Hi, I'd like a remote controlled fire monitor in our catalogue, for brush truck builders and rural fire departments. Crews now stand on the bumper with a hand line while the truck rolls along a grass fire. I want them in the cab with a joystick, aiming the stream and changing it from straight jet to fog. Plan on 400 a year, including the stand it sits on and an automatic nozzle.

The truck's 2 in feed ends in a flat gasketed flange on the bumper deck, with four M10 bolts on a 120 mm square. The monitor must also come off its stand at a G2 thread, and the nozzle must join on 1.5 in NH, because departments swap both. Working pressure goes up to 14 bar. The nozzle should hold its inlet within 1 bar of 6.9 bar from 38 to 473 l/min (NFPA 1964). Fog should open to at least 110 degrees, within 5 seconds from straight stream. They often draft from ponds, so the driver must be able to clear grit from the nozzle without getting out.

I need at least 240 degrees of sweep, covered in 15 seconds, and a way to limit it to 180 on trucks where the cab is in the way. Up and down, 40 degrees below level to 80 above. It has to hold its aim when power drops, and someone must still be able to aim it by hand. Brush guards are tight: without the nozzle it must turn inside a 200 mm radius, and the level nozzle may reach 340 mm ahead of the turning axis. Keep it under 14 kg with stand and nozzle. Power is 12 or 24 V from the truck, 120 W for all the motors together and never over 15 A. The electrics need IP66, and no water may stand in the drives, as these trucks park outside all winter. The joystick talks RS-485.

**Design reasoning**

**What the water and the truck ask for**

- A nozzle that passes 473 l/min at 6.9 bar passes 473 × √(14/6.9) = 674 l/min at 14 bar. That is 11.2 kg/s leaving at 53 m/s, or 595 N of reaction. I design for 640 N.
- Pressure pushes each swivel apart: 14 bar on a 46.4 mm bore is 2.4 kN.
- A 2.7 kg nozzle centred about 180 mm out asks 4.8 N m of the tilt drive.

**Decisions**

1. **The stream passes through both axes.** If the waterway rose straight up and the tilt swivel turned sideways, the swivel's 78.5 mm housing alone would set the stream that far off the pan axis. The pan drive would then fight 640 N × 0.0785 m = 50 N m. Instead, the 38 mm waterway leaves the pan swivel, bends aside and returns, so that the stream's line crosses the pan axis. The reaction then loads the bearings and not the gears. Bends of 35 mm radius keep the furthest rib at 175 mm. At 473 l/min the water runs at 7 m/s. A vane in the upper bend and a six-cell straightener in the outlet calm it.

2. **Balls carry the swivels.** With the stream level, the pan swivel's upper race takes 640 × 202/54 = 2.4 kN and the lower one 1.75 kN. Plain bushings at a friction of 0.15 would cost 4,150 N × 0.15 × 0.03 m = 19 N m, more than the drive's rated 18 N m. Each swivel has two rows of 22 polyamide-imide balls, 54 mm apart. They don't rust, and they run in aluminium races. They enter through M10 ports and also hold the joint together. An O-ring at each end keeps water and dirt out.

3. **A worm turns each axis and holds it.** Spur gears would need a brake. A single-start worm, module 2 on 30 mm, has a lead angle of 3.8 degrees, far below the 10 degrees or so of friction, so it locks. Its wheel's 28 teeth are hobbed straight into the base and the elbow, between the ball rows. The tips end at 60 mm and pass the 60.5 mm bore. A gear outside the housing would be open to grit.
   - The motor gives 3 N m at 90 rpm. At 22% efficiency that is 3 × 28 × 0.22 = 18 N m, against the 4.8 N m of weight.
   - Even at that torque the axis turns at 90 × 6/28 = 19 degrees/s.
   - The worm's thrust is 18 N m / 0.028 m = 640 N. One 6001 ball bearing takes it both ways.
   - A 44 mm knob on each worm turns it by hand.

4. **One dry box holds both aiming motors and five of the six boards.** Separate motor housings would each need a lid and a gland. The box is cast onto the waterway. The worm shafts enter it through lip seals, and the cables through glands. Four drains open downward from the pan swivel's port, the tilt bore, the pan worm's pocket and the top of the tilt worm's seal.

5. **The stand is 2 in schedule 40 pipe.** The thread's run-out is the pipe's weakest section: 183 N m on 4,400 mm³ gives 41 MPa, little for S235. Three gussets stiffen the weld to the plate.

6. **Stops can be moved, and there is no slip ring.** A block at the rear of the base meets a steel ear just past 135 degrees each way. Two more blocks are stowed upside down, where the ear passes over them. Upright in the rear pair of spare holes, they limit the sweep to 180 degrees. A loop of supply cable takes up the turn, and a stainless skirt keeps it off the blocks.

7. **A spring sets the nozzle's pressure.** Behind a fixed opening, pressure would vary by (473/38)² = 155 times. A baffle stands over a 26 mm throat against 316 N. It opens at 316 N / 531 mm² = 6.0 bar and lifts up to 7 mm. I estimate 7.7 bar at 473 l/min.

8. **One stroke gives stream, fog and flush.** The shaper slides back 12 mm from straight stream to fog of 124 degrees. Another 7 mm takes the throat away from the baffle and opens a 7.1 mm gap. The screen's cells are 4.8 mm, so grit that passes the screen can leave. This saves a fourth motor.

9. **A lead screw on top of the nozzle drives that stroke.** The screw begins 61 mm ahead of the tilt axis, so a 78 mm motor behind it would reach back past that axis. The motor lies beside it instead, joined by two equal gears. On a Tr 8 × 1.5 screw, 1.1 N m × 2π / 1.5 mm × 25% gives 1,150 N. Less some 250 N for seals, I rate it at 800 N. The screw locks itself, and a knurled knob turns it by hand.

**Making 400 a year**

- Body and elbow: A356, sand cast round cores and aged to T6. Patterns suit this volume, and the curved waterway needs a core. Draft is 1.5 degrees on the housings, with about 2 mm of stock on machined faces. Each swivel's mouth, bores and races come from one set-up.
- Base, inlet and most nozzle parts: 6061-T6 bar, turned and hard anodised.
- Worms, shafts, retainers, stem and baffle: 303 stainless, turned.
- Actuator case, caps and lids: 6061-T6, milled.
- Skirt, ear, screen, riser plate, gussets, and the gaskets of box and actuator: laser cut.
- Bumper with fog teeth: EPDM, moulded.

**Bought in**

- Three gearmotors with Hall encoders, balls, bearings, seals, retaining rings, glands and screws.
- Carbon-filled PTFE tape, on which the shaper slides.
- A sealed six-pole supply plug, with two poles each for plus and minus, and a round plug that frees the nozzle.

**Assembly and service**

1. Weld and paint the stand. Screw on the inlet, then add skirt and base.
2. Press seals and bushings into the body. Lower it over the base, feed the balls and close the ports. Do the same with the elbow.
3. Build each worm, shaft and bearing into its retainer on the bench, and wind the cartridge into mesh.
4. Slide each motor into its worm shaft. Fit the boards and close the box.
5. Build the nozzle and add the actuator. Screw the nozzle on and join its plug.
6. Test at pressure, and run every axis to both ends on 12 and 24 V.

A worm comes out as a cartridge without opening the swivel. Grease nipples serve both wheels.

**Check against the brief**

- Sweep: met, 270 degrees, or 180 with moved stops. 240 degrees take 12.4 s at rated torque.
- Tilt: met, 45 below to 90 above.
- Turning radius: met, 175 mm. Reach: met, 302 mm.
- Mass: met, 12.3 kg, partly estimated.
- Deck bolts, G2 and 1.5 in NH: met.
- Supply: 15 A is met, 120 W only at rated load. The motors draw 4 + 4 + 2 = 10 A at 12 V, or 120 W. With every driver at its limit, the whole monitor draws 13.2 A, and the motors take 13 A × 12 V = 156 W. The controller must hold the three together to 120 W, which isn't in the model yet. On 24 V they run at half duty.
- RS-485: met.
- Stream to fog: met, 12 mm at 3.1 mm/s takes 3.9 s.
- Fog angle: 124 degrees by the lip's shape; to be tested.
- Pressure band: to be tested. Less than 0.1 bar is spare at the low end, so springs are sorted by load.
- 14 bar, IP66 and drainage: to be tested.
- Holding aim: met at rest; to be tested on rough ground.
- Aiming by hand: tilt needs about 0.8 N m plus the gearhead's drag; to be tested.
- Clearing grit: provided from the cab, but with a dirty guide at 14 bar I estimate 900 N. That is above the rated 800 N and within the 1,200 N peak; to be tested. With 250 N for the seals it takes the motor's full rated 1.1 N m; if the test shows more, a larger motor is needed. Pieces too large for the screen's cells stay on it until the nozzle is taken off, so the buyer must tell us whether the trucks' suction strainers stop them. If not, finer strainers are needed.

Two weak spots remain. I estimate 330 MPa on the elbow's teeth at peak torque, where A356 begins to yield near 325, though it takes no lasting dent below 415. A limit of 4.8 A on the tilt driver, instead of 5 A, would keep the teeth under 325, and their wear life needs a test. The most loaded plastic ball carries nearly 0.5 kN from the stream's side load alone (4.4 × 2.4 kN / 22), with the thrust of the water pressure on top, and that needs one too.

design.py (build123d, millimetres) builds the pieces and their assembly, and ends with product, the parts list, where each made piece names the folder of its shop programs. Its other words: bodies: what moves as one, the first standing still; joins: how the copies of a body hold; joints: a tree, each at 0 in the pose drawn; after: joints that move first; holds_by: the pair that keeps a setting, or hand, or load; stops: copies that meet at the end of a range; couples: gears, screws, belts and cables; followers: pushed along until they touch; springs: their two ends; cables: drawn only; order: each copy with the way it comes from, and how far; show: about six seconds of the product at work; stands: false if it is held, hung or bolted down; mounted: what a wall, door or bench holds; slack: loose by nature, but captive; carries: the load of its use; yearly: how many are made in a year; spec: the ratings, loads, sizes and flows of such a product; drives: what moves each axis; tools: tool points with their payload. Part 1 of 4:

FILE: design.py
"""Remote controlled wildland fire monitor: pan, tilt and an electric automatic fog nozzle."""

import functools
from math import acos, asin, atan, atan2, cos, degrees, hypot, pi, radians, sin, sqrt, tan
from typing import NamedTuple

from build123d import *


# ---- Skeleton. The monitor's heights count from its inlet face.
INLET_Z = 128                      # inlet face over the floor
PAN_MOUTH = 62                     # lower face of the pan housing
TILT_Z = 275                       # tilt axis
TILT_MOUTH = -32                   # open face of the tilt housing, along x
ELEVATION = 30.5
PAN_RANGE = (-135, 135)
TILT_RANGE = (-45, 90)
PATTERN_TRAVEL, FLUSH = 19, 7      # straight stream to wide fog; the last part of the stroke opens the nozzle to flush it
BAFFLE_LIFT = 7
WATERWAY_D = 38

# ---- Threads and seals
PITCH = {3: 0.5, 4: 0.7, 5: 0.8, 6: 1.0, 6.35: 0.907, 8: 1.25, 10: 1.5, 12: 1.5, 16: 1.5}
FINE = 1.5                         # pitch of the large joints
INLET_D, INLET_PITCH = 59.6, 2.309     # ISO 228 G2
INLET_ANGLE, INLET_ROOTS = 55, {"male": 56.55, "female": 59.7}   # Whitworth form; by the standard, at most 56.656 and at least 59.614
OUTLET_D, OUTLET_PITCH = 50.55, 2.822  # NFPA 1963, 1.5 in NH
OUTLET_ROOTS = {"male": 46.8, "female": 50.85}   # by the standard, at most 46.88 and at least 50.85
CORD, GROOVE_W, GROOVE_DROP = 2, 3, 3  # O-ring cord, its groove's width, and the step in diameter
SEAL_PLAY, SEAL_DEPTH = 0.2, 4.5       # counterbore that such a ring seals in
BEARING_TIGHT, BEARING_EASY = 0.005, 0.01   # what a shaft (ISO 286 k5) and a seat (H7) have over their ball bearing's sizes
RING_T, RING_WALL, RING_GROOVE = 1.2, 2.5, 1.3   # spiral retaining rings, and the width of their grooves (DIN 471, 472)

# ---- Swivel, the same for pan and tilt. Depths count from the housing's mouth.
HOUSING_D, SHOULDER_R = 76, 7
PAN_LENGTH, TILT_LENGTH = 88, 78.5
SPIGOT_D, SWIVEL_PLAY, LAND_END = 60, 0.5, 70.5
NOSE_D, NOSE_PLAY, NOSE_END = 46, 0.4, 77         # both plays exceed the balls', so only balls and seals touch
END_PLAY = 0.5
RACES = (11, 65)
RACE_R, BALL_D, BALLS = 30.1, 7.94, 22
GROOVE_R = {"spigot": 4.0, "housing": 4.02}
DIRT_SEAL, WATER_SEAL, SWIVEL_DROP = 2, 72.5, 2.7  # where their grooves begin, and their step in diameter
RELIEF_D, RELIEF = 50, (17, 59)                   # room for the hob and the grease
PAD_TOP, PAD_HALF, PAD_END = 41, 12, 72           # flat that carries the ball ports
PORT_D, NIPPLE_D, NIPPLE_AT = 10, 6.35, 53        # M10 ports, 1/4-28 grease nipple

# ---- Drains. Each leaves the low point of its room and opens downward under the casting, out of spray and falling ash
DRAIN_D = 4
PAN_DRAIN_D, PAN_DRAIN_R = 3, 33.2                # from the mouth up into the lower ball port, whose floor lies under the race
TILT_DRAIN = (21, 45, 12)                         # to the lowest line of the tilt bore: depth from the mouth, fall, length
SEAL_DRAIN = (15, 40)                             # from the top of the tilt worm's cup seal, forward under the swivel: fall, length

# ---- Worm drive, the same for pan and tilt. Places along the worm count from the mesh
MODULE, TEETH, WHEEL_W, BACKLASH, PRESSURE_ANGLE = 2, 28, 14, 0.2, 25
MESH = sum(RACES) / 2
WORM_PD, WORM_HALF = 30, 12
CENTRES = (MODULE * TEETH + WORM_PD) / 2
LEAD = pi * MODULE
HELIX = degrees(atan(MODULE / WORM_PD))
HOB_R = WORM_PD / 2 + 1.25 * MODULE   # the hob is the worm with longer tips
BOSS_R, BOSS_END, MOTOR_SEAT = 22, 33.5, -42
RETAINER_D, RETAINER_END, RETAINER_T = 36, 18, 2
BEARING_D, BEARING_Z, BEARING_END = 28, 21, 29   # 6001
WORM_FLOOR, BUSH_D, BUSH_L, SEAL_W, PASSAGE_D = -21, 22, 10, 6, 20.05
BUSH_NOSE, BUSH_SLOT = (17, 3), (4, 9)   # ring of room over the cup seal: diameter, length; slot that drains the pocket into it: width, radius of its floor
SHAFT_D, JOURNAL_D, SHAFT_COLLAR, SHAFT_TAIL, SHAFT_TIP = 12, 10, 15, -47, 42
WORM_NUT, WORM_NUT_PITCH = (18, 6), 1   # ISO 4035 M12 x 1: across flats, height
KEY_W, KEY_L = 4, 18               # DIN 6885 A
SOCKET_AF, SOCKET_DEPTH = 6.2, 8   # takes the gearmotor's 6 mm hexagon
KNOB_D, KNOB_Z, KNOB_TOP, KNOB_BORE, KNOB_SCREW = 44, 36.5, 44, 8, 39.5
MOUNT_T, MOUNT_HALF, MOUNT_H, MOUNT_SCREW = 8, 22.5, 34, 18
MOUNT_SPIGOT, MOUNT_SLIDE = (PASSAGE_D - 0.1, 2.5), 8   # centres the motor on the worm's bore; how far the motor slides to engage
MOTOR_D, MOTOR_L, MOTOR_PILOT, MOTOR_PCD = 36, 82, 22, 28

# ---- Body casting
STOCK, DRAFT = 2, 1.5
PIPE_R, BEND_R, BLEND_R = 24, 35, 6
PAN_NECK, TILT_NECK = 8, 9         # fillets between waterway and housings
UPPER_BEND = (-108, TILT_Z - BEND_R)
LOWER_BEND = (-BEND_R, 141)
WEB_HALF, WEB_LEFT, RIB_R = 4, -153, 67
LUG_LEFT, LUG_TOP, LUG_DIMPLE = -148, 319, (-134, 307)
FIN_TOP, FIN_R = 209, 39
DRAIN_BOSS, DRAIN_BOSS_TOP, DRAIN_BOSS_DIMPLE = (-143, 243), 30, 28
LABEL_AT, LABEL_SIZE = (-97, 109), (84, 71)
VANE_T, VANE_ARC = 4, (125, 225)   # turning vane in the upper bend
BOX_X, BOX_Z, BOX_BACK = (-147, -33.5), (63.5, 255), 66
BOX_WALL = 7                       # holds the glands' threads
LID_SCREWS = [(-140, 70.5), (-66, 70.5), (-140, 160), (-40.5, 160), (-140, 248), (-40.5, 248)]
LID_T, LID_GAP, LID_EDGE = 7.5, 0.8, 1
ANTENNA, ANTENNA_Z = (-122, 53), 258
MAIN_GLAND, NOZZLE_GLAND = (-82, 19), (50, 135)  # (x, y) under the box; (y, z) in its wall
SPOT = 2                           # depth of their spot faces
LEDGE_Y = CENTRES - MOUNT_H / 2    # seat of the motor mounts
SKIRT_SCREWS = [(-14, 72), (14, 72)]
CORNER_FILLS = [(-44, 75), (-45, 236)]  # where the box would leave a thin finger of sand

# ---- Boards
BOARD_T, BOARD_W = 1.6, 39
MAIN_L, MAIN_AT = 118, (-113.5, 29, 181)
MAIN_HOLES = [(-14, 54), (14, 54), (-14, -54), (8.5, -54)]
CARD_L, COMM_L, CARD_ROWS, CARD_HOLE, CARD_RISE = 23, 15, (26, 2, -22, -42), 15.5, 11
CARD_HEADER, CARD_SOCKET, POWER_SOCKET = -7.5, (4.5, -6), (0, 52)
TAP_BOARD, TAP_HOLES, TAP_SOCKETS = (34, 26), [(-13, -8), (-13, 8)], (11, -3)

# ---- Base, inlet and stops
HEX_D, HEX_AF, HEX_H, HEX_TURN = 76, 70, 30, 8
FLANGE_D, FLANGE_Z, FLANGE_T, INLET_NECK = 83, 34, 3, 68
FLANGE_NOTCH, FLANGE_NOTCH_W, FLANGE_NOTCH_R = 120, 6.35, 35   # for a hook spanner: angle, width, radius of its floor
BASE_THREAD, GASKET_SEAT, GASKET_T, GASKET_SQUEEZED = 52, 21, 3, 2.5
SKIRT_D, SKIRT_HOLE, SKIRT_T, SKIRT_Z = 94, INLET_NECK + 2, 1.52, 31.2
SKIRT_TAB, SKIRT_TAB_R, SKIRT_TOP, SKIRT_BEND, SKIRT_HOLE_D = 44, 4, 78, 2, 5.5
STOP_Z, STOP_PITCH, STOP_W, STOP_FACE, STOP_SPAN = 50, 8.5, 17, 35, (-4.5, 10.5)
STOP_SET, STOP_STOWED = 180, (-90, 90)   # from straight ahead
STOP_SPARE = (-134, -57, 57, 134)        # holes for narrower sweeps; the rear pair gives 180 degrees
EAR_W, EAR_T, EAR_FACE, EAR_STEP, EAR_SCREW = 28, 4.76, 38, 2.5, (7, 33.8)
TILT_LUG_R, TILT_LUG_W, TILT_OVERRUN = 37, 10, 1.5      # the elbow's lug meets a stop so many degrees past its range
TILT_STOP_R, TILT_STOP_W, TILT_STOP_H = 33.5, 10, 4.5   # two blocks on the tilt housing's mouth

# ---- Riser
RISER_D, RISER_WALL, RISER_THREAD = 60.3, 3.91, 25   # 2 in schedule 40
PLATE_W, PLATE_T, PLATE_HOLES = 150, 6.35, 120
GUSSET_W, GUSSET_H, GUSSET_T, GUSSETS = 38, 72, 4.76, (105, 225, 345)
TIE_Z, TIE_W, TIE_T, TIE_CABLE, TIE_HEAD = 84, 7.6, 1.8, 212, 160   # cable tie: height, section, angles of the cable under it and of its head

# ---- Elbow and nozzle. Stations count along the stream from the tilt axis.
ELBOW_R, ELBOW_BEND = 23, 27
ELBOW_RIB = (10, 1, 49.5)          # flat rib along the parting, inside the bend: width, height, station of its end
OUTLET = (53, 68)                  # the thread
VANES_D, VANES_L, VANES_SEAT, VANES_TIGHT = 39.5, 22, 39.7, 0.07   # stream straightener, pressed into the outlet
COUPLING_D, COUPLING, LUG_R, LUG_W, LUG_L, LUG_TURN = 61, (52, 77), 35, 9, 16, 45
TAIL_D, TAIL_END, NOZZLE_BORE = 42, 100, 32
TAIL_NECK = 42.5                                     # under the coupling's lip, which leaves a wall round the screen's seat
SCREEN_D, SCREEN_SPAN, SCREEN_T, SCREEN_CELL, SCREEN_BAR = 40, 37, 2.66, 4.8, 1.5   # stops what the flush can't pass, and bears 14 bar when it is blocked
TIP_D, TIP_L, TIP_LIP = 39, 7, 1.5                   # plain tip that carries the O-ring, on the wet side of thread and lock screw
SLEEVE_D, REAR_BODY, FRONT_BODY = 57, (77.5, 141), (141, 207)
SEAM_W, SEAM_DEPTH = 3, 0.6                          # sunk band where the two bodies meet
JOINT_D, SPIDER_D, SPIDER = 48, 44, (162, 168)
BARREL_D, BARREL = 46, (195, 251)
CONE_D, CONE, CONE_LAND, CONE_FLANGE = 34, (179.5, 280), (182, 194.5), (258.5, 261)   # barrel cone, which slides back to flush
CONE_NOSE, THROAT_D, SEAT_D, SEAT_Z = 44, 26, 31, 276.5
BAFFLE_D, BAFFLE_RIM, BAFFLE_BOSS, BAFFLE_FACE = 30, 283, 24, 285
BAFFLE_GAP = 0.1                                     # from its back to the seat at rest
STEM_D, STEM_STOP, STEM, GUIDE_END = 9.525, 11.11, (112, 276), 125
# The baffle's spring keeps the nozzle's inlet within 1 bar of 6.9, from 38 to 473 l/min (NFPA 1964).
SPRING = dict(wire=3, outer=21, active_coils=15, free_length=107, fitted_length=68)
FLUSH_SPRING = dict(wire=2.5, outer=41, active_coils=4, free_length=85, fitted_length=42)
SHAPER_D, SHAPER, SHAPER_COLLAR = 51, (227, 294), 55
LINER_T, LINER_L, LINER_PLAY, LINER_LIP = 1, 44, 0.1, 1.5   # PTFE tape in the shaper's bore, behind a lip that clears the barrel
YOKE_THREAD = 53                                     # the yoke is screwed onto the shaper, against its collar
FOG_HALF, TOOTH_BITE = 62, 1.5                       # half angle of wide fog; how far the teeth stand into it
YOKE, YOKE_R, YOKE_TOP, YOKE_HALF = (237, 249), 29, 38, 12
BUMPER_D, BUMPER_RIM, RIBS, RIB_START, RIB_TURN, FOG_TEETH = 75, (288, 299), 12, 263, 24, 32
BODY_SCREWS = {"rear": (180, 86), "joint": (250, 149), "front": (180, 200)}  # angle and station
SPANNER_D, REAR_SPANNER = 5, (250, 125)              # holes for a pin spanner: angle and station
FRONT_SPANNER, BARREL_SPANNER = (0, 188), (315, 220)  # the barrel's also drains it

# ---- Actuator: x across, y up from the nozzle's axis, z along it
ROD_Y, ROD_D, ROD = 50, 23, (132, 247)
CASE, CASE_X, CASE_TOP, CASE_LOW, CASE_SHELF = (91, 180), (-46.5, 53), 79, 21, 34
CASE_SEAM = (107, 0.8, 0.4)                          # fine line down the case's flat side: station, width, depth
CAP_GAP, REAR_CAP, FRONT_CAP = 0.4, 71, 200
CREASE_X, CREASE_SLOPE, CAP_BEVEL = -18, 10, 5       # the front cap's face falls away toward the rod; chamfer of its lower edge
REAR_SCREWS, FRONT_SCREWS = [(-41.5, 26), (-12, 73), (13, 35)], [(-41.5, 26), (-8, 73.5)]
REAR_DOWELS, DOWEL_D, DOWEL_L, DOWEL_SUNK = [(10, 68), (-28, 27)], 3, 10, 6   # ISO 2338
TOP_X, TOP_T, TOP_ROOM, TOP_CORNER, TOP_SCREWS = (-6, CASE_X[1]), 12, 9, 3.5, [(x, z) for x in (0, 47) for z in (95.5, 175.5)]
GEAR_TEETH, GEAR_W, GEAR, GEAR_BORE, GEAR_BACKLASH = 28, 5, (79.5, 89.5), 6, 0.08   # module 1
SMALL_MOTOR_D, SMALL_MOTOR, SMALL_PCD, SMALL_PILOT = 28, (100, 178), 22, 14
SCREW_D, SCREW_LEAD, SCREW, NUT_D, NUT_L = 8, 1.5, (61, 146), 16, 14         # ISO 2904 Tr 8 x 1.5
THRUST_BORE, THRUST_D, THRUST = 10, 26, (95, 103)    # 6000
LOCK_NUT, LOCK_PITCH = (18, 13.5, 4), 0.75           # DIN 981 KM 0: diameter, face, height
POCKET_X, POCKET_Z, POCKET_FLOOR, POCKET_LEDGE = (-1, 17, 48), (100, 171), 39, 66
SADDLE_TURN, SADDLE_SCREWS, SADDLE_SEAT = 25, (110, 133), 37
LEAD_GLAND, TAP_AT = (41, 121), (26, 155)
LEAD_WAY, LEAD_WAY_D = ((-20, 64, CASE[1]), (5, 71.5, 136.5)), 11   # from the motor's encoder cap to the board; passes the lead's plug
SEAL_WASHER, STOP_WASHER = (5.7, 9, 1), (4.3, 12, 1)              # bonded seal M5; ISO 7093 M4
ROD_SCREW, ROD_SPANNER = 241.5, 238
PIN_D, PIN_L, PIN_SUNK, PIN_THREAD = 5, 25, 3, 8     # shoulder screw, on which the rod floats

PAN_FRAME = Location((0, 0, PAN_MOUTH))
TILT_FRAME = Location(Plane((TILT_MOUTH, 0, TILT_Z), x_dir=(0, 0, 1), z_dir=(-1, 0, 0)))
WORM_FRAME = Location(Plane((0, CENTRES, MESH), x_dir=(0, -1, 0), z_dir=(1, 0, 0)))
BACK = Plane((0, 0, 0), x_dir=(1, 0, 0), z_dir=(0, 1, 0))   # looks at the monitor from behind
UPRIGHT = Plane((0, 0, 0), x_dir=(0, 0, 1), z_dir=(-1, 0, 0))
LOW = (Align.CENTER, Align.CENTER, Align.MIN)
CUT = Mode.SUBTRACT


# ---------------------------------------------------------------- shared features
def polar(r, angle):
    return r * cos(radians(angle)), r * sin(radians(angle))


def contour(points, side=-1):
    """Corners (diameter, z) or (diameter, z, chamfer) of a turned piece, as (radius, z). side: -1 outside, 1 in a bore."""
    plain, out = [Vector(p[0] / 2, p[1]) for p in points], []
    plain = [plain[0] + Vector(side, 0), *plain, plain[-1] + Vector(side, 0)]
    for k, p in enumerate(points, 1):
        ways = [(plain[k + n] - plain[k]).normalized() * p[2] for n in (-1, 1)] if len(p) > 2 else [Vector()]
        out += [((plain[k] + way).X, (plain[k] + way).Y) for way in ways]
    return out


def outline(points, plane=Plane.XY):
    """A face from corners (x, y), or (x, y, radius) where they are rounded."""
    with BuildSketch() as shape:
        with BuildLine():
            Polyline([p[:2] for p in points], close=True)
        make_face()
        for x, y, radius in (p for p in points if len(p) > 2):
            fillet(shape.vertices().sort_by_distance((x, y, 0))[0], radius)
    face = shape.face()
    return plane * (face if face.normal_at().Z > 0 else -face)


def section(outside, inside=None):
    """Half section of a turned piece. Both contours run from the low end to the high one."""
    inside = contour(inside, 1) if inside else [(0, outside[0][1]), (0, outside[-1][1])]
    points = contour(outside) + inside[::-1]
    return outline([p for k, p in enumerate(points) if p != points[k - 1]], Plane.XZ)


def drafted(shape, height, angle):
    """A prism on a face in the XY plane, which narrows by the draft angle as it rises or falls by height."""
    prism = Solid.extrude(shape, (0, 0, height))
    walls = [f for f in prism.faces() if f.bounding_box().size.Z > abs(height) / 2]
    return prism.draft(walls, Plane.XY if height > 0 else Plane(z_dir=(0, 0, -1), origin=(0, 0, 0)), angle)


def band(d0, d1, z0, z1):
    return outline([(d0 / 2, z0), (d1 / 2, z0), (d1 / 2, z1), (d0 / 2, z1)], Plane.XZ)


def ring_groove(d, floor, z):
    """A retaining ring's groove from the diameter d to that of its floor, from z on."""
    return band(*sorted((floor, 2 * d - floor)), z, z + RING_GROOVE)


def groove(d, z, drop=GROOVE_DROP):
    """An O-ring's groove or a thread's run-out in a diameter d, from z on."""
    return band(d - drop, d + 1, z, z + GROOVE_W)


class Drilled(NamedTuple):
    """A hole: full diameter to depth, then the drill's point. tap and thread: size and depth of its thread."""
    at: tuple
    along: tuple
    d: float
    depth: float
    tap: float = 0
    thread: float = 0
    point: float = 118

    def placed(self, place):
        start = (place * Pos(self.at)).position
        way = (place * Pos(Vector(self.at) + Vector(self.along))).position - start
        return self._replace(at=tuple(start), along=tuple(way))


def tapped(at, along, size, thread):
    core = 5.5 if size == NIPPLE_D else round(size - PITCH[size] + 0.01, 1)
    return Drilled(at, along, core, thread + 2 * PITCH[size], size, thread)


def drills(holes):
    """What the drills and taps take out."""
    out = []
    for h in holes:
        steps = [(h.tap, -0.5), (h.tap, h.thread), (h.d, h.thread)] if h.tap else [(h.d, -0.5)]
        tip = h.depth + h.d / 2 / tan(radians(h.point / 2))
        shape = section([*steps, (h.d, h.depth), (0, round(tip, 4))])
        out.append(Plane(h.at, z_dir=h.along) * Solid.revolve(shape, 360, Axis.Z))
    return out


def gear_outline(module, teeth, tip_d, backlash, pressure_angle=20):
    """Involute teeth, the first one on the x axis."""
    pitch_r = module * teeth / 2
    base_r, root_r = pitch_r * cos(radians(pressure_angle)), pitch_r - 1.25 * module
    involute = lambda r: tan(acos(base_r / r)) - acos(base_r / r)
    half = lambda r: degrees((pi * module / 2 - backlash) / (2 * pitch_r) + involute(pitch_r) - involute(max(r, base_r)))
    edges, step = [], 360 / teeth
    for k in range(teeth):
        spot = lambda r, side, n=k: polar(r, n * step + side * half(r))
        for side in (-1, 1):
            if base_r > root_r:
                edges.append(Edge.make_line(spot(root_r, side), spot(base_r, side)))
            edges.append(Edge.make_three_point_arc(spot(max(base_r, root_r), side), spot(pitch_r, side), spot(tip_d / 2, side)))
        edges.append(Edge.make_three_point_arc(spot(tip_d / 2, -1), spot(tip_d / 2, 0), spot(tip_d / 2, 1)))
        edges.append(Edge.make_three_point_arc(spot(root_r, 1), polar(root_r, (k + 0.5) * step), spot(root_r, -1, k + 1)))
    return Face(Wire(edges))


# ---------------------------------------------------------------- swivel spigot, on base and elbow
SPIGOT = [(SPIGOT_D, RELIEF[0]), (RELIEF_D, RELIEF[0]), (RELIEF_D, RELIEF[1]), (SPIGOT_D, RELIEF[1]),
          (SPIGOT_D, LAND_END, 0.5), (NOSE_D, LAND_END), (NOSE_D, NOSE_END, 0.6), (WATERWAY_D + 2, NOSE_END)]


def raised(points, by):
    return [(p[0], p[1] + by, *p[2:]) for p in points]


def throat(z):
    """Radius of the wheel's root, z from the mesh."""
    return CENTRES - sqrt(HOB_R ** 2 - z ** 2)


def tooth_gap(z):
    """The gap on the x axis, z from the mesh. Each flank is the involute that rolls with the worm's thread as it lies in that plane."""
    pitch_r, r = MODULE * TEETH / 2, (WORM_PD + MODULE) / 2
    reach, lean, wind = sqrt(r ** 2 - z ** 2), tan(radians(PRESSURE_ANGLE)), LEAD / (2 * pi)
    radii, flanks = (throat(z), (throat(z) + SPIGOT_D / 2) / 2, SPIGOT_D / 2 + 0.3), []
    for side in (-1, 1):
        rise = side * lean * reach / r + wind * z / r ** 2
        offset = side * (LEAD / 4 + BACKLASH / 2 - lean * MODULE / 2) + wind * asin(z / r) + rise * (pitch_r - CENTRES + reach)
        angle = atan(abs(rise))
        rolled = [acos(pitch_r * cos(angle) / radius) for radius in radii]
        flanks.append([polar(radius, degrees(offset / pitch_r + side * (tan(a) - a - tan(angle) + angle))) for radius, a in zip(radii, rolled)])
    left, right = flanks
    edges = [Edge.make_three_point_arc(*left), Edge.make_line(left[2], right[2]), Edge.make_three_point_arc(*right[::-1]), Edge.make_line(right[0], left[0])]
    return Pos(0, 0, MESH + z) * Face(Wire(edges))


# The throat wraps the worm, so the flanks touch along lines 14 to 27 mm long in all: 145 MPa under the nozzle's weight, 295 at the rated
# and 330 at the peak torque. In line contact A356-T6 begins to yield at 325 and takes no lasting dent below 415; 6061-T6 begins at 490.
@functools.cache
def worm_wheel():
    """The ring of throated teeth between the races, right-handed like the worm. Its tips stay at the spigot's diameter, to pass the housing's bore."""
    gap = loft([tooth_gap(k * (WHEEL_W + 1) / 6) for k in range(-3, 4)], mode=Mode.PRIVATE)
    with BuildPart() as wheel:
        revolve(band(RELIEF_D - 2, SPIGOT_D, MESH - WHEEL_W / 2, MESH + WHEEL_W / 2), Axis.Z)
        with PolarLocations(0, TEETH, start_angle=180 / TEETH):
            add(gap, mode=CUT)
    return wheel.part


def spigot_grooves():
    races = [Pos(0, 0, z) * Solid.make_torus(RACE_R, GROOVE_R["spigot"]) for z in RACES]
    seals = [groove(SPIGOT_D, DIRT_SEAL, SWIVEL_DROP), groove(NOSE_D, WATER_SEAL, SWIVEL_DROP)]
    return races + [Solid.revolve(s, 360, Axis.Z) for s in seals]


# ---------------------------------------------------------------- body
def slope():
    """Fall of the straight run between the two bends, in degrees."""
    dx, dz = LOWER_BEND[0] - UPPER_BEND[0], UPPER_BEND[1] - LOWER_BEND[1]
    return degrees(atan2(dz, dx) - asin(2 * BEND_R / hypot(dx, dz)))


def s_bend(shape, lead):
    """shape swept from the tilt housing, round both bends, into the pan housing."""
    (x0, z0), (x1, z1), fall = UPPER_BEND, LOWER_BEND, slope()
    across = Vector(sin(radians(fall)), 0, cos(radians(fall))) * BEND_R
    start, end = Vector(x0, 0, z0) - across, Vector(x1, 0, z1) + across
    top = Plane((x0, 0, TILT_Z), x_dir=(0, 0, 1), z_dir=(-1, 0, 0)) * shape
    middle = Plane(start, x_dir=across, z_dir=end - start) * shape
    foot = Plane((0, 0, z1)) * shape
    with BuildPart() as run:
        extrude(top, lead, dir=(1, 0, 0))
        revolve(top, Axis((x0, 0, z0), (0, -1, 0)), 180 - fall)
        extrude(middle, (end - start).length, dir=(end - start).normalized())
        revolve(foot, Axis((x1, 0, z1), (0, -1, 0)), 90 - fall)
        extrude(foot, lead, dir=(0, 0, -1))
    return run.part


def pipe_section():
    """The waterway's outside, with the blends that carry it into the web."""
    low = WEB_HALF - 0.3
    reach = sqrt((PIPE_R + BLEND_R) ** 2 - (low + BLEND_R) ** 2)
    x, y = (v * PIPE_R / (PIPE_R + BLEND_R) for v in (reach, low + BLEND_R))
    with BuildSketch() as shape:
        with BuildLine():
            for s in (1, -1):
                RadiusArc((s * reach, s * low), (s * x, s * y), BLEND_R)
                ThreePointArc((s * x, s * y), (0, s * PIPE_R), (-s * x, s * y))
                RadiusArc((-s * x, s * y), (-s * reach, s * low), BLEND_R)
                Line((-s * reach, s * low), (-s * reach, -s * low))
        make_face()
    return shape.face()


def web():
    """The plate in the waterway's plane: label face, rib round the bend, lifting lug and fin."""
    edge, foot = TILT_MOUTH - 0.5, PAN_MOUTH + 0.5
    with BuildSketch() as shape:
        add(outline([(WEB_LEFT, foot, 4), (0, foot, 4), (PAD_TOP - 1, 110, 4), (PAD_TOP - 1, FIN_TOP, FIN_R),
                     (edge, FIN_TOP, 3), (edge, 311, 3), (-110, 311, 4), (-115, LUG_TOP, 5),
                     (LUG_LEFT, LUG_TOP, 12), (LUG_LEFT, UPPER_BEND[1]), (WEB_LEFT, UPPER_BEND[1])]))
        with Locations(UPPER_BEND):
            Circle(RIB_R)
        fillet([v for v in shape.vertices() if v.X < LUG_LEFT + 1 and abs(hypot(v.X - UPPER_BEND[0], v.Y - UPPER_BEND[1]) - RIB_R) < 0.1
                and abs(v.Y - UPPER_BEND[1]) > 10], 12)
    with BuildPart() as plate:
        add(Plane.XZ * drafted(shape.face(), WEB_HALF, 3))
        fillet(plate.faces().sort_by(Axis.Y)[0].edges(), 2)
        mirror(about=Plane.XZ)
    return plate.part


def drafted_ends(a0, a1, plane):
    """A slab between a0 and a1 along the plane's x, whose ends lean in from the parting."""
    far = 80
    lean = far * tan(radians(DRAFT + 0.5))
    shape = outline([(a0, 0), (a0 + lean, -far), (a1 - lean, -far), (a1, 0), (a1 - lean, far), (a0 + lean, far)], plane)
    return Solid.extrude(shape.moved(Location(plane.z_dir * -100)), plane.z_dir * 200)


def drum(length, stock, less=0.0):
    r = HOUSING_D / 2 - less
    return Solid.revolve(outline([(0, -stock - 2 + less), (r, -stock + less), (r, length - 1 - less, SHOULDER_R), (0, length + 2 - less)], Plane.XZ), 360, Axis.Z)


def neck(frame, length, radius):
    """The fillet in which the waterway runs out into a housing's shoulder."""
    sunk = 0.2
    joined = frame * drum(length, STOCK, sunk) + s_bend(Face(Wire.make_circle(PIPE_R - sunk)), 6)
    return joined.fillet(radius, joined.edges().filter_by(GeomType.BSPLINE))


def housing(length, stock):
    """One swivel housing as cast, with its port pad and worm boss. Z runs in from the mouth, X along the worm."""
    lean = tan(radians(DRAFT))
    flank = [(PAD_TOP - 0.5, PAD_HALF, 2), (35.2, PAD_HALF + 2.5, 6), (30, 22.5)]
    touch = polar(BOSS_R, DRAFT)
    with BuildSketch(Plane((0, 0, MESH), x_dir=(0, 0, -1), z_dir=(1, 0, 0))) as boss:
        with BuildLine():
            foot, high = touch[0] + (CENTRES + touch[1]) * lean, CENTRES + touch[1]
            Polyline((-touch[0], high), (-foot, 0), (foot, 0), (touch[0], high))
            ThreePointArc((touch[0], high), (0, CENTRES + BOSS_R), (-touch[0], high))
        make_face()
    with BuildPart() as part:
        add(drum(length, stock))
        pad = outline([(PAD_TOP, 0), *flank, (20, 0), *[(p[0], -p[1], *p[2:]) for p in flank[::-1]]], Plane.XY.offset(-10))
        add(Solid.extrude(pad, (0, 0, 100)) & drafted_ends(1 - STOCK - 0.5, PAD_END, UPRIGHT))
        add(Solid.extrude(boss.sketch.face().moved(Pos(-60, 0, 0)), (120, 0, 0)) & drafted_ends(MOTOR_SEAT - 2 * STOCK, BOSS_END + 2 * STOCK, Plane.XY))
    return part.part


def web_blend(length):
    """The fillet along a housing, into the web's front face."""
    blend = outline([(-30, 0), (-46, 0), (-46, -WEB_HALF + 0.2), (-37.6, -WEB_HALF + 0.2, 7), (-35, -14)], Plane.XY.offset(-1))
    ends = outline([(1, -0.55), (-16, 0), (-16, length - SHOULDER_R - 4), (1 - WEB_HALF, length - 1), (1, length - 1)], Plane.YZ.offset(-60))
    return Solid.extrude(blend, (0, 0, length + 1)) & Solid.extrude(ends, (60, 0, 0))


def drain_boss():
    """Boss for an optional drain on the upper bend, left blind."""
    knob = outline([(0, 10), (13, 10), (11, DRAIN_BOSS_TOP, 2.5), (6, DRAIN_BOSS_TOP, 1), (4.5, DRAIN_BOSS_DIMPLE, 1), (0, DRAIN_BOSS_DIMPLE)], Plane.XZ)
    front = Plane((DRAIN_BOSS[0], 0, DRAIN_BOSS[1]), z_dir=(0, -1, 0))
    joined = front * Solid.revolve(knob, 360, Axis.Z) + s_bend(Face(Wire.make_circle(PIPE_R - 0.3)), 6)
    return joined.fillet(3, joined.edges().filter_by(GeomType.BSPLINE))


def box_outline(inset):
    """The control box's outside, seen from behind, set in by inset."""
    (x0, x1), (z0, z1) = BOX_X, BOX_Z
    return outline([(x, -z, 8 - inset) for x, z in ((x0 + inset, z0 + inset), (x1 - inset, z0 + inset), (x1 - inset, z1 - inset), (x0 + inset, z1 - inset))])


BOX_RIM = BOX_BACK * tan(radians(1))   # what the draft takes off the outside at the lid


def box_opening():
    """The box's inside at the lid, with the bosses of the lid's screws."""
    (x0, x1), (z0, z1), inset, r = BOX_X, BOX_Z, BOX_RIM + BOX_WALL, 5.5
    x0, x1, z0, z1 = x0 + inset, x1 - inset, z0 + inset, z1 - inset
    a, b, c, d, e, f = LID_SCREWS
    corners = [(x0, a[1] + r + 2.5, 4), (a[0] + r + 2.5, z0, 4),
               (b[0] - r - 2, z0, 3), (b[0] - r + 1, b[1] + r, 3), (b[0] + r - 1, b[1] + r, 3), (b[0] + r + 2, z0, 3), (x1, z0, 4),
               (x1, d[1] - r - 2, 3), (d[0] - r, d[1] - r + 1, 3), (d[0] - r, d[1] + r - 1, 3), (x1, d[1] + r + 2, 3),
               (x1, f[1] - r, 2.5), (f[0] - 2 * r + 1, f[1] - r, 3), (f[0] - 2 * r - 2, z1, 3),
               (e[0] + r + 2.5, z1, 4), (x0, e[1] - r - 2.5, 4),
               (x0, c[1] + r + 2, 3), (c[0] + r, c[1] + r - 1, 3), (c[0] + r, c[1] - r + 1, 3), (x0, c[1] - r - 2, 3)]
    return outline([(x, -z, radius) for x, z, radius in corners])


def post(x, z, d, top):
    """A drafted boss that rises from the web toward the back."""
    return Solid.make_cone(d / 2 + (top - 1) * tan(radians(DRAFT)), d / 2, top - 1, Plane((x, 1, z), z_dir=(0, 1, 0)))


BOARD_POSTS = [(MAIN_AT[0] + x, MAIN_AT[2] - y) for x, y in MAIN_HOLES]
MOUNT_POSTS = [(frame * Pos(MOTOR_SEAT - 6, 0, MESH + s * MOUNT_SCREW)).position for frame in (PAN_FRAME, TILT_FRAME) for s in (-1, 1)]
MOUNT_HOLES = [tapped((MOTOR_SEAT - MOUNT_T / 2, LEDGE_Y, MESH + s * MOUNT_SCREW), (0, -1, 0), 4, 7.5).placed(frame)
               for frame in (PAN_FRAME, TILT_FRAME) for s in (-1, 1)]


@functools.cache
def body_casting():
    """The body's outside as cast, with stock on the faces that are machined."""
    rim = BOX_BACK + STOCK
    with BuildPart() as box:
        add(BACK.offset(1) * drafted(box_outline(0.02), rim - 1, 1))
        roof = [(ANTENNA[0] + s * 12, -z, 3) for s, z in ((-1, BOX_Z[1] - 8), (1, BOX_Z[1] - 8), (1, ANTENNA_Z + 3), (-1, ANTENNA_Z + 3))]
        add(BACK.offset(1) * drafted(outline(roof), BOX_BACK - 3, 1))
        add(BACK.offset(rim) * drafted(box_opening(), WEB_HALF - 0.5 - rim, DRAFT), mode=CUT)
    with BuildPart() as body:
        add(web())
        add(s_bend(pipe_section(), 6))
        for frame, length, radius, stock in ((PAN_FRAME, PAN_LENGTH, PAN_NECK, STOCK), (TILT_FRAME, TILT_LENGTH, TILT_NECK, STOCK + TILT_STOP_H)):
            add(frame * housing(length, stock))
            add(neck(frame, length, radius))
            add(frame * web_blend(length))
        add(box.part)
        add([post(x, z, 9, MAIN_AT[1] + STOCK) for x, z in BOARD_POSTS])
        add([post(at.X, at.Z, 12, LEDGE_Y + STOCK) for at in MOUNT_POSTS])
        add([post(x, z, 14, LEDGE_Y + STOCK - 1) for x, z in CORNER_FILLS])
        add([post(x, z, 14, rim) for x, z in SKIRT_SCREWS])
        add(drain_boss())
        with Locations((LUG_DIMPLE[0], -WEB_HALF - 7, LUG_DIMPLE[1])):
            Sphere(10, mode=CUT)
        with BuildSketch(mode=Mode.PRIVATE) as label:
            with Locations(LABEL_AT):
                RectangleRounded(*LABEL_SIZE, 8)
        add(Plane.XZ.offset(WEB_HALF + 0.1) * drafted(label.face(), -1.1, 45), mode=CUT)
    return body.part


@functools.cache
def body_core(prints=0):
    """The cored waterway, with stock in both swivels and the slot that leaves the turning vane."""
    rough = section([(SPIGOT_D - 5, -STOCK - 3 - prints), (SPIGOT_D - 5, LAND_END - 2), (NOSE_D - 4, LAND_END - 2),
                     (NOSE_D - 4, NOSE_END - 2), (WATERWAY_D - 2, NOSE_END - 2)])
    with BuildPart() as core:
        add(s_bend(Face(Wire.make_circle(WATERWAY_D / 2)), 6))
        for frame in (PAN_FRAME, TILT_FRAME):
            add(frame * Solid.revolve(rough, 360, Axis.Z))
        with BuildSketch(Plane.XZ):
            with BuildLine(mode=Mode.PRIVATE):
                arc = CenterArc(UPPER_BEND, BEND_R, VANE_ARC[0], VANE_ARC[1] - VANE_ARC[0])
            SlotArc(arc, VANE_T)
        extrude(amount=WATERWAY_D, both=True, mode=CUT)
    return core.part


SWIVEL_BORE = [(SPIGOT_D + SWIVEL_PLAY + 1.6, 0), (SPIGOT_D + SWIVEL_PLAY, 0.8), (SPIGOT_D + SWIVEL_PLAY, LAND_END + END_PLAY),
               (NOSE_D + NOSE_PLAY, LAND_END + END_PLAY, 0.8), (NOSE_D + NOSE_PLAY, NOSE_END + END_PLAY)]
WORM_BORE = [(PASSAGE_D, MOTOR_SEAT - 1), (PASSAGE_D, WORM_FLOOR - BUSH_L - SEAL_W - 0.5), (BUSH_D, WORM_FLOOR - BUSH_L - SEAL_W - 0.5),
             (BUSH_D, WORM_FLOOR), (RETAINER_D - FINE, WORM_FLOOR), (RETAINER_D - FINE, RETAINER_END - 3), (RETAINER_D, RETAINER_END - 3),
             (RETAINER_D, BOSS_END - SEAL_DEPTH), (RETAINER_D + SEAL_PLAY, BOSS_END - SEAL_DEPTH),
             (RETAINER_D + SEAL_PLAY, BOSS_END - 0.5), (RETAINER_D + SEAL_PLAY + 1, BOSS_END)]
PORTS = [tapped((PAD_TOP, 0, z), (-1, 0, 0), PORT_D, 14.5) for z in RACES]
NIPPLE_HOLE = tapped((PAD_TOP - 0.5, 0, NIPPLE_AT), (-1, 0, 0), NIPPLE_D, 13)
NIPPLE_SPOT = Drilled((PAD_TOP, 0, NIPPLE_AT), (-1, 0, 0), 9, 0.5, point=180)
BOSS_SHELF, MOUTH_R = 15, 51       # the worm boss is faced from here outward, the mouths as far as this
SEAT_POCKET = (MOUNT_T + MOUNT_SLIDE + 1, 56, 6)   # width, length and corner radius of the room for a motor mount
MOTOR_END = MOTOR_SEAT - MOUNT_T - MOTOR_L - MOUNT_SLIDE - 0.5   # the box's wall is relieved so far, to let the pan motor down


def drain(x, y, z, fall, length, past):
    """A hole that falls forward from the place (x, y, z), and is drilled so far past it."""
    up = Vector(0, *polar(1, fall))
    return Drilled(tuple(Vector(x, y, z) - up * length), tuple(up), DRAIN_D, length + past)


SEAL_TOP = WORM_FLOOR - BUSH_L - 0.5
PAN_DRAIN = Drilled((PAN_DRAIN_R, 0, PAN_MOUTH), (0, 0, 1), PAN_DRAIN_D, RACES[0] - PORT_D / 2 + 2)
DRAINS = [drain(0, CENTRES, PAN_MOUTH + MESH - BOSS_R, 90, 0.5, 6),   # the pan worm's pocket
          drain(TILT_MOUTH - TILT_DRAIN[0], 0, TILT_Z - (SPIGOT_D + SWIVEL_PLAY) / 2, *TILT_DRAIN[1:], 2.5),
          drain(TILT_MOUTH - MESH, CENTRES - BUSH_D / 2, TILT_Z + SEAL_TOP + DRAIN_D / 2, *SEAL_DRAIN, 1)]
BODY_HOLES = {
    "below": [PAN_DRAIN] + [tapped((s * EAR_SCREW[0], -EAR_SCREW[1], PAN_MOUTH), (0, 0, 1), 3, 6.2) for s in (-1, 1)]
    + [Drilled((*MAIN_GLAND, BOX_Z[0]), (0, 0, 1), 24, SPOT, point=180), tapped((*MAIN_GLAND, BOX_Z[0] + SPOT), (0, 0, 1), 16, 11.5)],
    "side": [h.placed(PAN_FRAME) for h in (*PORTS, NIPPLE_SPOT, NIPPLE_HOLE)]
    + [tapped((BOX_X[1] - SPOT - 0.5, *NOZZLE_GLAND), (-1, 0, 0), 12, 9)],
    "above": [h.placed(TILT_FRAME) for h in (*PORTS, NIPPLE_SPOT, NIPPLE_HOLE)]
    + [Drilled((*ANTENNA, ANTENNA_Z + 4), (0, 0, -1), 32, 4, point=180), tapped((*ANTENNA, ANTENNA_Z), (0, 0, -1), 12, 15.5)],
    "behind": [tapped((x, BOX_BACK, z), (0, -1, 0), 4, 10) for x, z in LID_SCREWS]
    + [tapped((x, BOX_BACK, z), (0, -1, 0), 5, 10) for x, z in SKIRT_SCREWS],
}
GLAND_SPOT = Drilled((BOX_X[1], *NOZZLE_GLAND), (-1, 0, 0), 20, SPOT + 0.5, point=180)
POST_SPOTS = [Drilled((x, MAIN_AT[1] + STOCK, z), (0, -1, 0), 10, STOCK, point=180) for x, z in BOARD_POSTS]
JIG_HOLES = [tapped((x, MAIN_AT[1], z), (0, -1, 0), 4, 7.5) for x, z in BOARD_POSTS] + MOUNT_HOLES + DRAINS


def boss_face():
    return outline([(y, MESH + s * (BOSS_R + 3), 6) for y, s in ((BOSS_SHELF, -1), (BOX_BACK + 6, -1), (BOX_BACK + 6, 1), (BOSS_SHELF, 1))], Plane.YZ.offset(BOSS_END))


def motor_seat(end=MOTOR_SEAT, length=SEAT_POCKET[1]):
    width, _, radius = SEAT_POCKET
    return outline([(end - x, s * length / 2 - MESH, radius) for x, s in ((width, -1), (0, -1), (0, 1), (width, 1))], BACK.offset(LEDGE_Y))


def motor_relief():
    return PAN_FRAME * motor_seat(MOTOR_END + SEAT_POCKET[0], MOTOR_D + 6)


def tilt_mouth():
    """What is milled down to the tilt housing's mouth: all but the two blocks that stop the elbow's lug."""
    with BuildSketch() as room:
        Circle(MOUTH_R)
        for end, side in zip(TILT_RANGE, (-1, 1)):
            with Locations(Rot(0, 0, 90 + end + side * TILT_OVERRUN) * Pos(0, side * (TILT_LUG_W + TILT_STOP_W) / 2)):
                Rectangle(MOUTH_R, TILT_STOP_W, align=(Align.MIN, Align.CENTER), mode=CUT)
        Circle(TILT_STOP_R)
    return room.face()


def swivel_cuts():
    """What is machined out of each housing: bores, races, worm bore and motor seat."""
    with BuildPart() as cuts:
        revolve(section([(SWIVEL_BORE[0][0], -1), *SWIVEL_BORE]), Axis.Z)
        with Locations(*[(0, 0, z) for z in RACES]):
            Torus(RACE_R, GROOVE_R["housing"])
        add(WORM_FRAME * Solid.revolve(section([*WORM_BORE, (RETAINER_D, BOSS_END + 1)]), 360, Axis.Z))
        extrude(boss_face(), 10)
        extrude(motor_seat(), BOX_BACK)
    return cuts.part


def make_body():
    with BuildPart() as body:
        add(body_casting())
        add(body_core(), mode=CUT)
        for frame, proud in ((PAN_FRAME, 0), (TILT_FRAME, TILT_STOP_H)):
            add(frame * Pos(0, 0, -proud - 8) * Solid.make_cylinder(MOUTH_R, 8), mode=CUT)
            add(frame * swivel_cuts(), mode=CUT)
        add(TILT_FRAME * Solid.extrude(tilt_mouth(), (0, 0, -TILT_STOP_H - 1)), mode=CUT)
        extrude(motor_relief(), BOX_BACK, dir=(0, 1, 0), mode=CUT)
        with Locations((-60, BOX_BACK, 160)):
            Box(240, 10, 240, align=(Align.CENTER, Align.MIN, Align.CENTER), mode=CUT)
        for holes in (*BODY_HOLES.values(), [GLAND_SPOT, *POST_SPOTS], JIG_HOLES):
            add(drills(holes), mode=CUT)
    return body.part


def lid_outline():
    return box_outline(BOX_RIM)


def make_lid():
    """Lies on z = 0 with its inside; x as the monitor's, y down the box."""
    with BuildPart() as lid:
        extrude(lid_outline(), LID_T)
        chamfer(lid.faces().sort_by(Axis.Z)[-1].outer_wire().edges(), LID_EDGE)
        add(drills(LID_HOLES), mode=CUT)
    return lid.part


LID_HOLES = [Drilled((x, -z, LID_T), (0, 0, -1), 4.5, LID_T + 0.5) for x, z in LID_SCREWS]


def gasket(shape, holes, d, thickness):
    with BuildPart() as sheet:
        extrude(shape, thickness)
        with Locations(*holes):
            Cylinder(d / 2, 3 * thickness, mode=CUT)
    return sheet.part


def make_lid_gasket():
    return gasket(lid_outline() - box_opening(), [(x, -z) for x, z in LID_SCREWS], 4.5, 1)


# ---------------------------------------------------------------- riser
RISER_TOP = INLET_Z + GASKET_SEAT - GASKET_SQUEEZED
RISER_OUT = [(RISER_D, 0), (RISER_D, RISER_TOP - RISER_THREAD - 4), (INLET_D - 3.2, RISER_TOP - RISER_THREAD - 4), (INLET_D - 3.2, RISER_TOP - RISER_THREAD),
             (INLET_D, RISER_TOP - RISER_THREAD), (INLET_D, RISER_TOP, 1.2)]
RISER_BORE = RISER_D - 2 * RISER_WALL


def make_riser_pipe():
    with BuildPart() as pipe:
        revolve(section(RISER_OUT, [(RISER_BORE, 0), (RISER_BORE, RISER_TOP)]), Axis.Z)
    return pipe.part


def make_riser_plate():
    with BuildPart() as plate:
        with BuildSketch():
            RectangleRounded(PLATE_W, PLATE_W, 12)
            Circle(RISER_D / 2 + 0.15, mode=CUT)
            with GridLocations(PLATE_HOLES, PLATE_HOLES, 2, 2):
                Circle(5.5, mode=CUT)
        extrude(amount=PLATE_T)
    return plate.part


def make_gusset():
    with BuildPart() as gusset:
        extrude(outline([(4, 0), (GUSSET_W, 0), (GUSSET_W, 3), (3, GUSSET_H), (0, GUSSET_H), (0, 4)]), GUSSET_T)
    return gusset.part


# ---------------------------------------------------------------- base, inlet, skirt and stops
INLET_OUT = [(HEX_D - 4, 0), (HEX_D, 1.2), (HEX_D, HEX_H, 1.5), (INLET_NECK, HEX_H), (INLET_NECK, FLANGE_Z, 0.4)]
INLET_IN = [(INLET_D + 1.6, 0), (INLET_D, 0.8), (INLET_D, GASKET_SEAT - 5), (INLET_D + 1, GASKET_SEAT - 5), (INLET_D + 1, GASKET_SEAT),
            (BASE_THREAD, GASKET_SEAT), (BASE_THREAD, FLANGE_Z - SEAL_DEPTH), (BASE_THREAD + SEAL_PLAY, FLANGE_Z - SEAL_DEPTH),
            (BASE_THREAD + SEAL_PLAY, FLANGE_Z - 0.5), (BASE_THREAD + SEAL_PLAY + 1, FLANGE_Z)]


def inlet_hexagon():
    with BuildSketch() as flats:
        RegularPolygon(HEX_AF / 2, 6, major_radius=False, rotation=30 + HEX_TURN)
    return flats.face()


def make_inlet():
    with BuildPart() as inlet:
        revolve(section(INLET_OUT, INLET_IN), Axis.Z)
        extrude(inlet_hexagon(), FLANGE_Z, mode=Mode.INTERSECT)
    return inlet.part


BASE_END = GASKET_SEAT + 0.5
BASE_OUT = [(BASE_THREAD - 2, BASE_END), (BASE_THREAD, BASE_END + 1), (BASE_THREAD, FLANGE_Z), (FLANGE_D, FLANGE_Z, 0.4), (FLANGE_D, FLANGE_Z + FLANGE_T, 0.6),
            (SPIGOT_D, FLANGE_Z + FLANGE_T), *raised(SPIGOT, PAN_MOUTH)]
BASE_IN = [(WATERWAY_D + 8, BASE_END), (WATERWAY_D, BASE_END + 8), (WATERWAY_D, PAN_MOUTH + NOSE_END - 1), (WATERWAY_D + 2, PAN_MOUTH + NOSE_END)]
BASE_BEAD = (42.5, 43.8, 0.8)      # groove round the neck: from, to, depth


def stop_frame(angle):
    """On the base's neck, angle from straight ahead: X points out, Z up."""
    return Rot(0, 0, angle - 90) * Pos(0, 0, STOP_Z)


STOP_HOLES = [tapped((sqrt(SPIGOT_D ** 2 - STOP_PITCH ** 2) / 2, s * STOP_PITCH / 2, 0), (-1, 0, 0), 4, 6).placed(stop_frame(angle))
              for angle in (STOP_SET, *STOP_STOWED, *STOP_SPARE) for s in (-1, 1)]


def flange_notch():
    with BuildSketch() as notch:
        with Locations(polar(FLANGE_NOTCH_R + FLANGE_NOTCH_W, FLANGE_NOTCH)):
            SlotOverall(2 * FLANGE_NOTCH_W, FLANGE_NOTCH_W, rotation=FLANGE_NOTCH)
    return notch.face()


def make_base():
    with BuildPart() as base:
        revolve(section(BASE_OUT, BASE_IN), Axis.Z)
        add(PAN_FRAME * worm_wheel())
        add([PAN_FRAME * cut for cut in spigot_grooves()], mode=CUT)
        revolve(groove(BASE_THREAD, FLANGE_Z - GROOVE_W), Axis.Z, mode=CUT)
        revolve(band(SPIGOT_D - 2 * BASE_BEAD[2], SPIGOT_D + 1, *BASE_BEAD[:2]), Axis.Z, mode=CUT)
        extrude(Pos(0, 0, FLANGE_Z) * flange_notch(), FLANGE_T, mode=CUT)
        add(drills(STOP_HOLES), mode=CUT)
    return base.part


BLOCK_HOLES = [Drilled((STOP_FACE, s * STOP_PITCH / 2, 0), (-1, 0, 0), 4.5, 7) for s in (-1, 1)]


def stop_outline():
    return outline([(20, -STOP_W / 2), (STOP_FACE, -STOP_W / 2, 1.5), (STOP_FACE, STOP_W / 2, 1.5), (20, STOP_W / 2)]) - Face(Wire.make_circle(SPIGOT_D / 2))


def make_stop_block():
    """Tall end up it meets the ear; turned over, it lets the ear pass."""
    with BuildPart() as block:
        extrude(Pos(0, 0, STOP_SPAN[0]) * stop_outline(), STOP_SPAN[1] - STOP_SPAN[0])
        add(drills(BLOCK_HOLES), mode=CUT)
    return block.part


EAR_HOLES = [Drilled((s * EAR_SCREW[0], -EAR_SCREW[1], EAR_T), (0, 0, -1), 3.4, EAR_T + 0.5) for s in (-1, 1)]

def ear_outline():
    half = [(EAR_W / 2 - EAR_STEP, -EAR_FACE, 0.8), (EAR_W / 2 - EAR_STEP, EAR_STEP - EAR_FACE, 0.8), (EAR_W / 2, EAR_STEP - EAR_FACE, 0.8), (EAR_W / 2, -20)]
    shape = outline(half + [(-p[0], *p[1:]) for p in half[::-1]])
    return shape - Face(Wire.make_circle(SPIGOT_D / 2 + 0.6))


def make_stop_ear():
    with BuildPart() as ear:
        extrude(ear_outline(), EAR_T)
        add(drills(EAR_HOLES), mode=CUT)
    return ear.part


SKIRT_FOLD = BOX_BACK - SKIRT_BEND   # where the flat ends and the bend begins


def skirt_outline(end):
    """The ring and its tail, which ends at y = end."""
    with BuildSketch() as shape:
        half = [(SKIRT_D / 2, 0), (SKIRT_D / 2, 46, 8), (SKIRT_TAB / 2, SKIRT_FOLD - 4, 3), (SKIRT_TAB / 2, end)]
        add(outline(half + [(-p[0], *p[1:]) for p in half[::-1]]))
        Circle(SKIRT_D / 2)
        Circle(SKIRT_HOLE / 2, mode=CUT)
    return shape.face()


def make_skirt():
    high = SKIRT_TOP - SKIRT_Z
    with BuildPart() as skirt:
        flat = extrude(skirt_outline(SKIRT_FOLD), SKIRT_T)
        bend = revolve(flat.faces().sort_by(Axis.Y)[-1], Axis((0, SKIRT_FOLD, SKIRT_T + SKIRT_BEND), (1, 0, 0)), 90)
        extrude(bend.faces().sort_by(Axis.Z)[-1], high - SKIRT_T - SKIRT_BEND, dir=(0, 0, 1))
        fillet(skirt.edges().filter_by(Axis.Y).group_by(Axis.Z)[-1], SKIRT_TAB_R)
        with Locations(*[Plane((x, BOX_BACK, z - SKIRT_Z), z_dir=(0, 1, 0)) for x, z in SKIRT_SCREWS]):
            Cylinder(SKIRT_HOLE_D / 2, 6, mode=CUT)
    return skirt.part


# ---------------------------------------------------------------- worm drive
WORM_OD, WORM_ROOT = WORM_PD + 2 * MODULE, WORM_PD - 2.5 * MODULE
WORM_TIP = LEAD / 2 + BACKLASH / 2 - 2.5 * MODULE * tan(radians(PRESSURE_ANGLE))   # width of the groove's floor
WORM_HUB = 19                      # the nut draws it against the bearing's inner ring
WORM_OUT = [(WORM_ROOT - 1, -WORM_HALF), (WORM_OD, 2 - WORM_HALF), (WORM_OD, WORM_HALF - 2), (WORM_ROOT - 1, WORM_HALF), (WORM_HUB, WORM_HALF), (WORM_HUB, BEARING_Z, 1)]
WORM_IN = [(SHAFT_D + 1, -WORM_HALF), (SHAFT_D + 0.02, -WORM_HALF + 0.5), (SHAFT_D + 0.02, BEARING_Z - 0.5), (SHAFT_D + 1, BEARING_Z)]
KEYWAY_TO, WORM_PHASE = SHAFT_D / 2 + 1.8, 90   # the keyway leads the groove by so many degrees


def make_worm():
    r0, r1 = WORM_ROOT / 2, WORM_OD / 2 + 0.3
    wide = WORM_TIP / 2 + (r1 - r0) * tan(radians(PRESSURE_ANGLE))
    gap = outline([(r0, -WORM_TIP / 2), (r1, -wide), (r1, wide), (r0, WORM_TIP / 2)], Plane.XZ)
    turn = Solid.sweep(gap, Edge.make_helix(LEAD, LEAD, WORM_PD / 2), is_frenet=True)
    with BuildPart() as worm:
        revolve(section(WORM_OUT, WORM_IN), Axis.Z)
        for k in range(-3, 3):
            add(Pos(0, 0, (k + WORM_PHASE / 360) * LEAD) * turn, mode=CUT)
        Box(KEYWAY_TO, KEY_W, 3 * BEARING_Z, align=(Align.MIN, Align.CENTER, Align.CENTER), mode=CUT)
    return worm.part


SHAFT_THREAD, SHAFT_RELIEF = -WORM_HALF - WORM_NUT[1] - 0.5, (SHAFT_D - 1.6, -WORM_HALF - 1, -WORM_HALF + 1)
SHAFT_OUT = [(JOURNAL_D - 1.2, SHAFT_TAIL), (JOURNAL_D - 0.04, SHAFT_TAIL + 1.5), (JOURNAL_D - 0.04, SHAFT_THREAD), (SHAFT_D - 0.02, SHAFT_THREAD, 0.6),
             (SHAFT_D - 0.02, BEARING_Z), (SHAFT_D + BEARING_TIGHT, BEARING_Z + 0.5), (SHAFT_D + BEARING_TIGHT, BEARING_END),
             (SHAFT_COLLAR, BEARING_END, 0.3), (SHAFT_COLLAR, KNOB_Z, 0.5), (KNOB_BORE - 0.03, KNOB_Z), (KNOB_BORE - 0.03, SHAFT_TIP, 0.5)]
SHAFT_SEAL = BEARING_END + 1.5     # where the O-ring's groove begins
SHAFT_FLAT, SHAFT_FLAT_START, KEYSEAT = KNOB_BORE / 2 - 0.8, KNOB_Z + 0.5, SHAFT_D / 2 - 2.5
SOCKET_PILOT = Drilled((0, 0, SHAFT_TAIL), (0, 0, 1), 6, SOCKET_DEPTH + 2)
SOCKET_MOUTH = [(SOCKET_PILOT.d + 1.6, SHAFT_TAIL), (SOCKET_PILOT.d, SHAFT_TAIL + 0.8), (SOCKET_PILOT.d, SHAFT_TAIL + 2)]


def make_worm_shaft():
    with BuildPart() as shaft:
        revolve(section(SHAFT_OUT), Axis.Z)
        revolve([groove(SHAFT_COLLAR, SHAFT_SEAL), band(SHAFT_RELIEF[0], SHAFT_D + 1, *SHAFT_RELIEF[1:]), section(SOCKET_MOUTH)], Axis.Z, mode=CUT)
        add(drills([SOCKET_PILOT]), mode=CUT)
        with BuildSketch(Plane.XY.offset(SHAFT_TAIL)):
            RegularPolygon(SOCKET_AF / 2, 6, major_radius=False)
        extrude(amount=SOCKET_DEPTH, mode=CUT)
        with BuildSketch(Plane.YZ.offset(KEYSEAT)):
            SlotOverall(KEY_L, KEY_W, rotation=90)
        extrude(amount=SHAFT_D, mode=CUT)
        with Locations((SHAFT_FLAT, 0, SHAFT_FLAT_START)):
            Box(4, 10, 10, align=(Align.MIN, Align.CENTER, Align.MIN), mode=CUT)
    return shaft.part


BUSH_HEAD = WORM_FLOOR + 1.5       # clear of the shaft: the ball bearing takes the thrust both ways
BUSH_HEAD_D, BUSH_SEAT = 27, WORM_FLOOR - BUSH_L + BUSH_NOSE[1]
BUSH_OUT = [(BUSH_NOSE[0], WORM_FLOOR - BUSH_L, 0.3), (BUSH_NOSE[0], BUSH_SEAT), (BUSH_D - 0.6, BUSH_SEAT), (BUSH_D + 0.05, BUSH_SEAT + 0.6), (BUSH_D + 0.05, WORM_FLOOR),
            (BUSH_HEAD_D, WORM_FLOOR), (BUSH_HEAD_D, BUSH_HEAD, 0.5)]
BUSH_IN = [(JOURNAL_D + 0.03, WORM_FLOOR - BUSH_L), (JOURNAL_D + 0.03, BUSH_HEAD - 0.8), (JOURNAL_D + 1.6, BUSH_HEAD)]


def make_bushing():
    with BuildPart() as bushing:
        revolve(section(BUSH_OUT, BUSH_IN), Axis.Z)
        with BuildSketch(Plane.XY.offset(BUSH_SEAT)), Locations((0, BUSH_SLOT[1] + BUSH_HEAD_D / 2)):
            SlotOverall(BUSH_HEAD_D, BUSH_SLOT[0], rotation=90)
        extrude(amount=BUSH_L, mode=CUT)
    return bushing.part


RETAINER_TOP = BOSS_END + RETAINER_T
RETAINER_OUT = [(RETAINER_D - 2, RETAINER_END), (RETAINER_D, RETAINER_END + 1), (RETAINER_D, BOSS_END), (2 * BOSS_R, BOSS_END), (2 * BOSS_R, RETAINER_TOP, 0.4)]
RETAINER_IN = [(BEARING_D + 1, RETAINER_END), (BEARING_D + BEARING_EASY, RETAINER_END + 0.5), (BEARING_D + BEARING_EASY, BEARING_END), (23, BEARING_END),
               (23, BEARING_END + 0.5), (SHAFT_COLLAR + SEAL_PLAY, BEARING_END + 0.5), (SHAFT_COLLAR + SEAL_PLAY, RETAINER_TOP - 1), (SHAFT_COLLAR + 1.4, RETAINER_TOP)]
RETAINER_RING = (BEARING_D + 1.4, BEARING_Z - RING_GROOVE)   # floor and place of the groove
SPANNER_HOLES = [Drilled((s * 12, 0, RETAINER_TOP), (0, 0, -1), 4, 3) for s in (-1, 1)]


def make_retainer():
    with BuildPart() as retainer:
        revolve(section(RETAINER_OUT, RETAINER_IN), Axis.Z)
        revolve([groove(RETAINER_D, BOSS_END - GROOVE_W), ring_groove(BEARING_D, *RETAINER_RING)], Axis.Z, mode=CUT)
        add(drills(SPANNER_HOLES), mode=CUT)
    return retainer.part


KNOB_OUT = [(KNOB_D - 1, KNOB_Z), (KNOB_D, KNOB_Z + 0.5), (KNOB_D, KNOB_TOP, 1.2)]
KNOB_HOLE = Drilled((0, 0, KNOB_Z), (0, 0, 1), KNOB_BORE, SHAFT_TIP - KNOB_Z + 0.3, point=180)
KNOB_HOLES = [Drilled((KNOB_D / 2, 0, KNOB_SCREW), (-1, 0, 0), 3.4, 11), tapped((KNOB_D / 2 - 11, 0, KNOB_SCREW), (-1, 0, 0), 3, 8.5)]


def make_knob():
    with BuildPart() as knob:
        revolve(section(KNOB_OUT), Axis.Z)
        add(drills([KNOB_HOLE, *KNOB_HOLES]), mode=CUT)
    return knob.part


MOUNT_BACK, MOUNT_FRONT, HEAD_SUNK = MOTOR_SEAT - MOUNT_T, MOTOR_SEAT + MOUNT_SPIGOT[1], 3.5   # the last: of the motors' screws
MOTOR_BOLTS = [polar(MOTOR_PCD / 2, a) for a in (45, 135, 225, 315)]
MOUNT_FACE_HOLES = [h for at in MOTOR_BOLTS for h in (Drilled((*at, MOTOR_SEAT), (0, 0, -1), 3.4, MOUNT_T + 0.5), Drilled((*at, MOTOR_SEAT), (0, 0, -1), 6, HEAD_SUNK, point=180))]
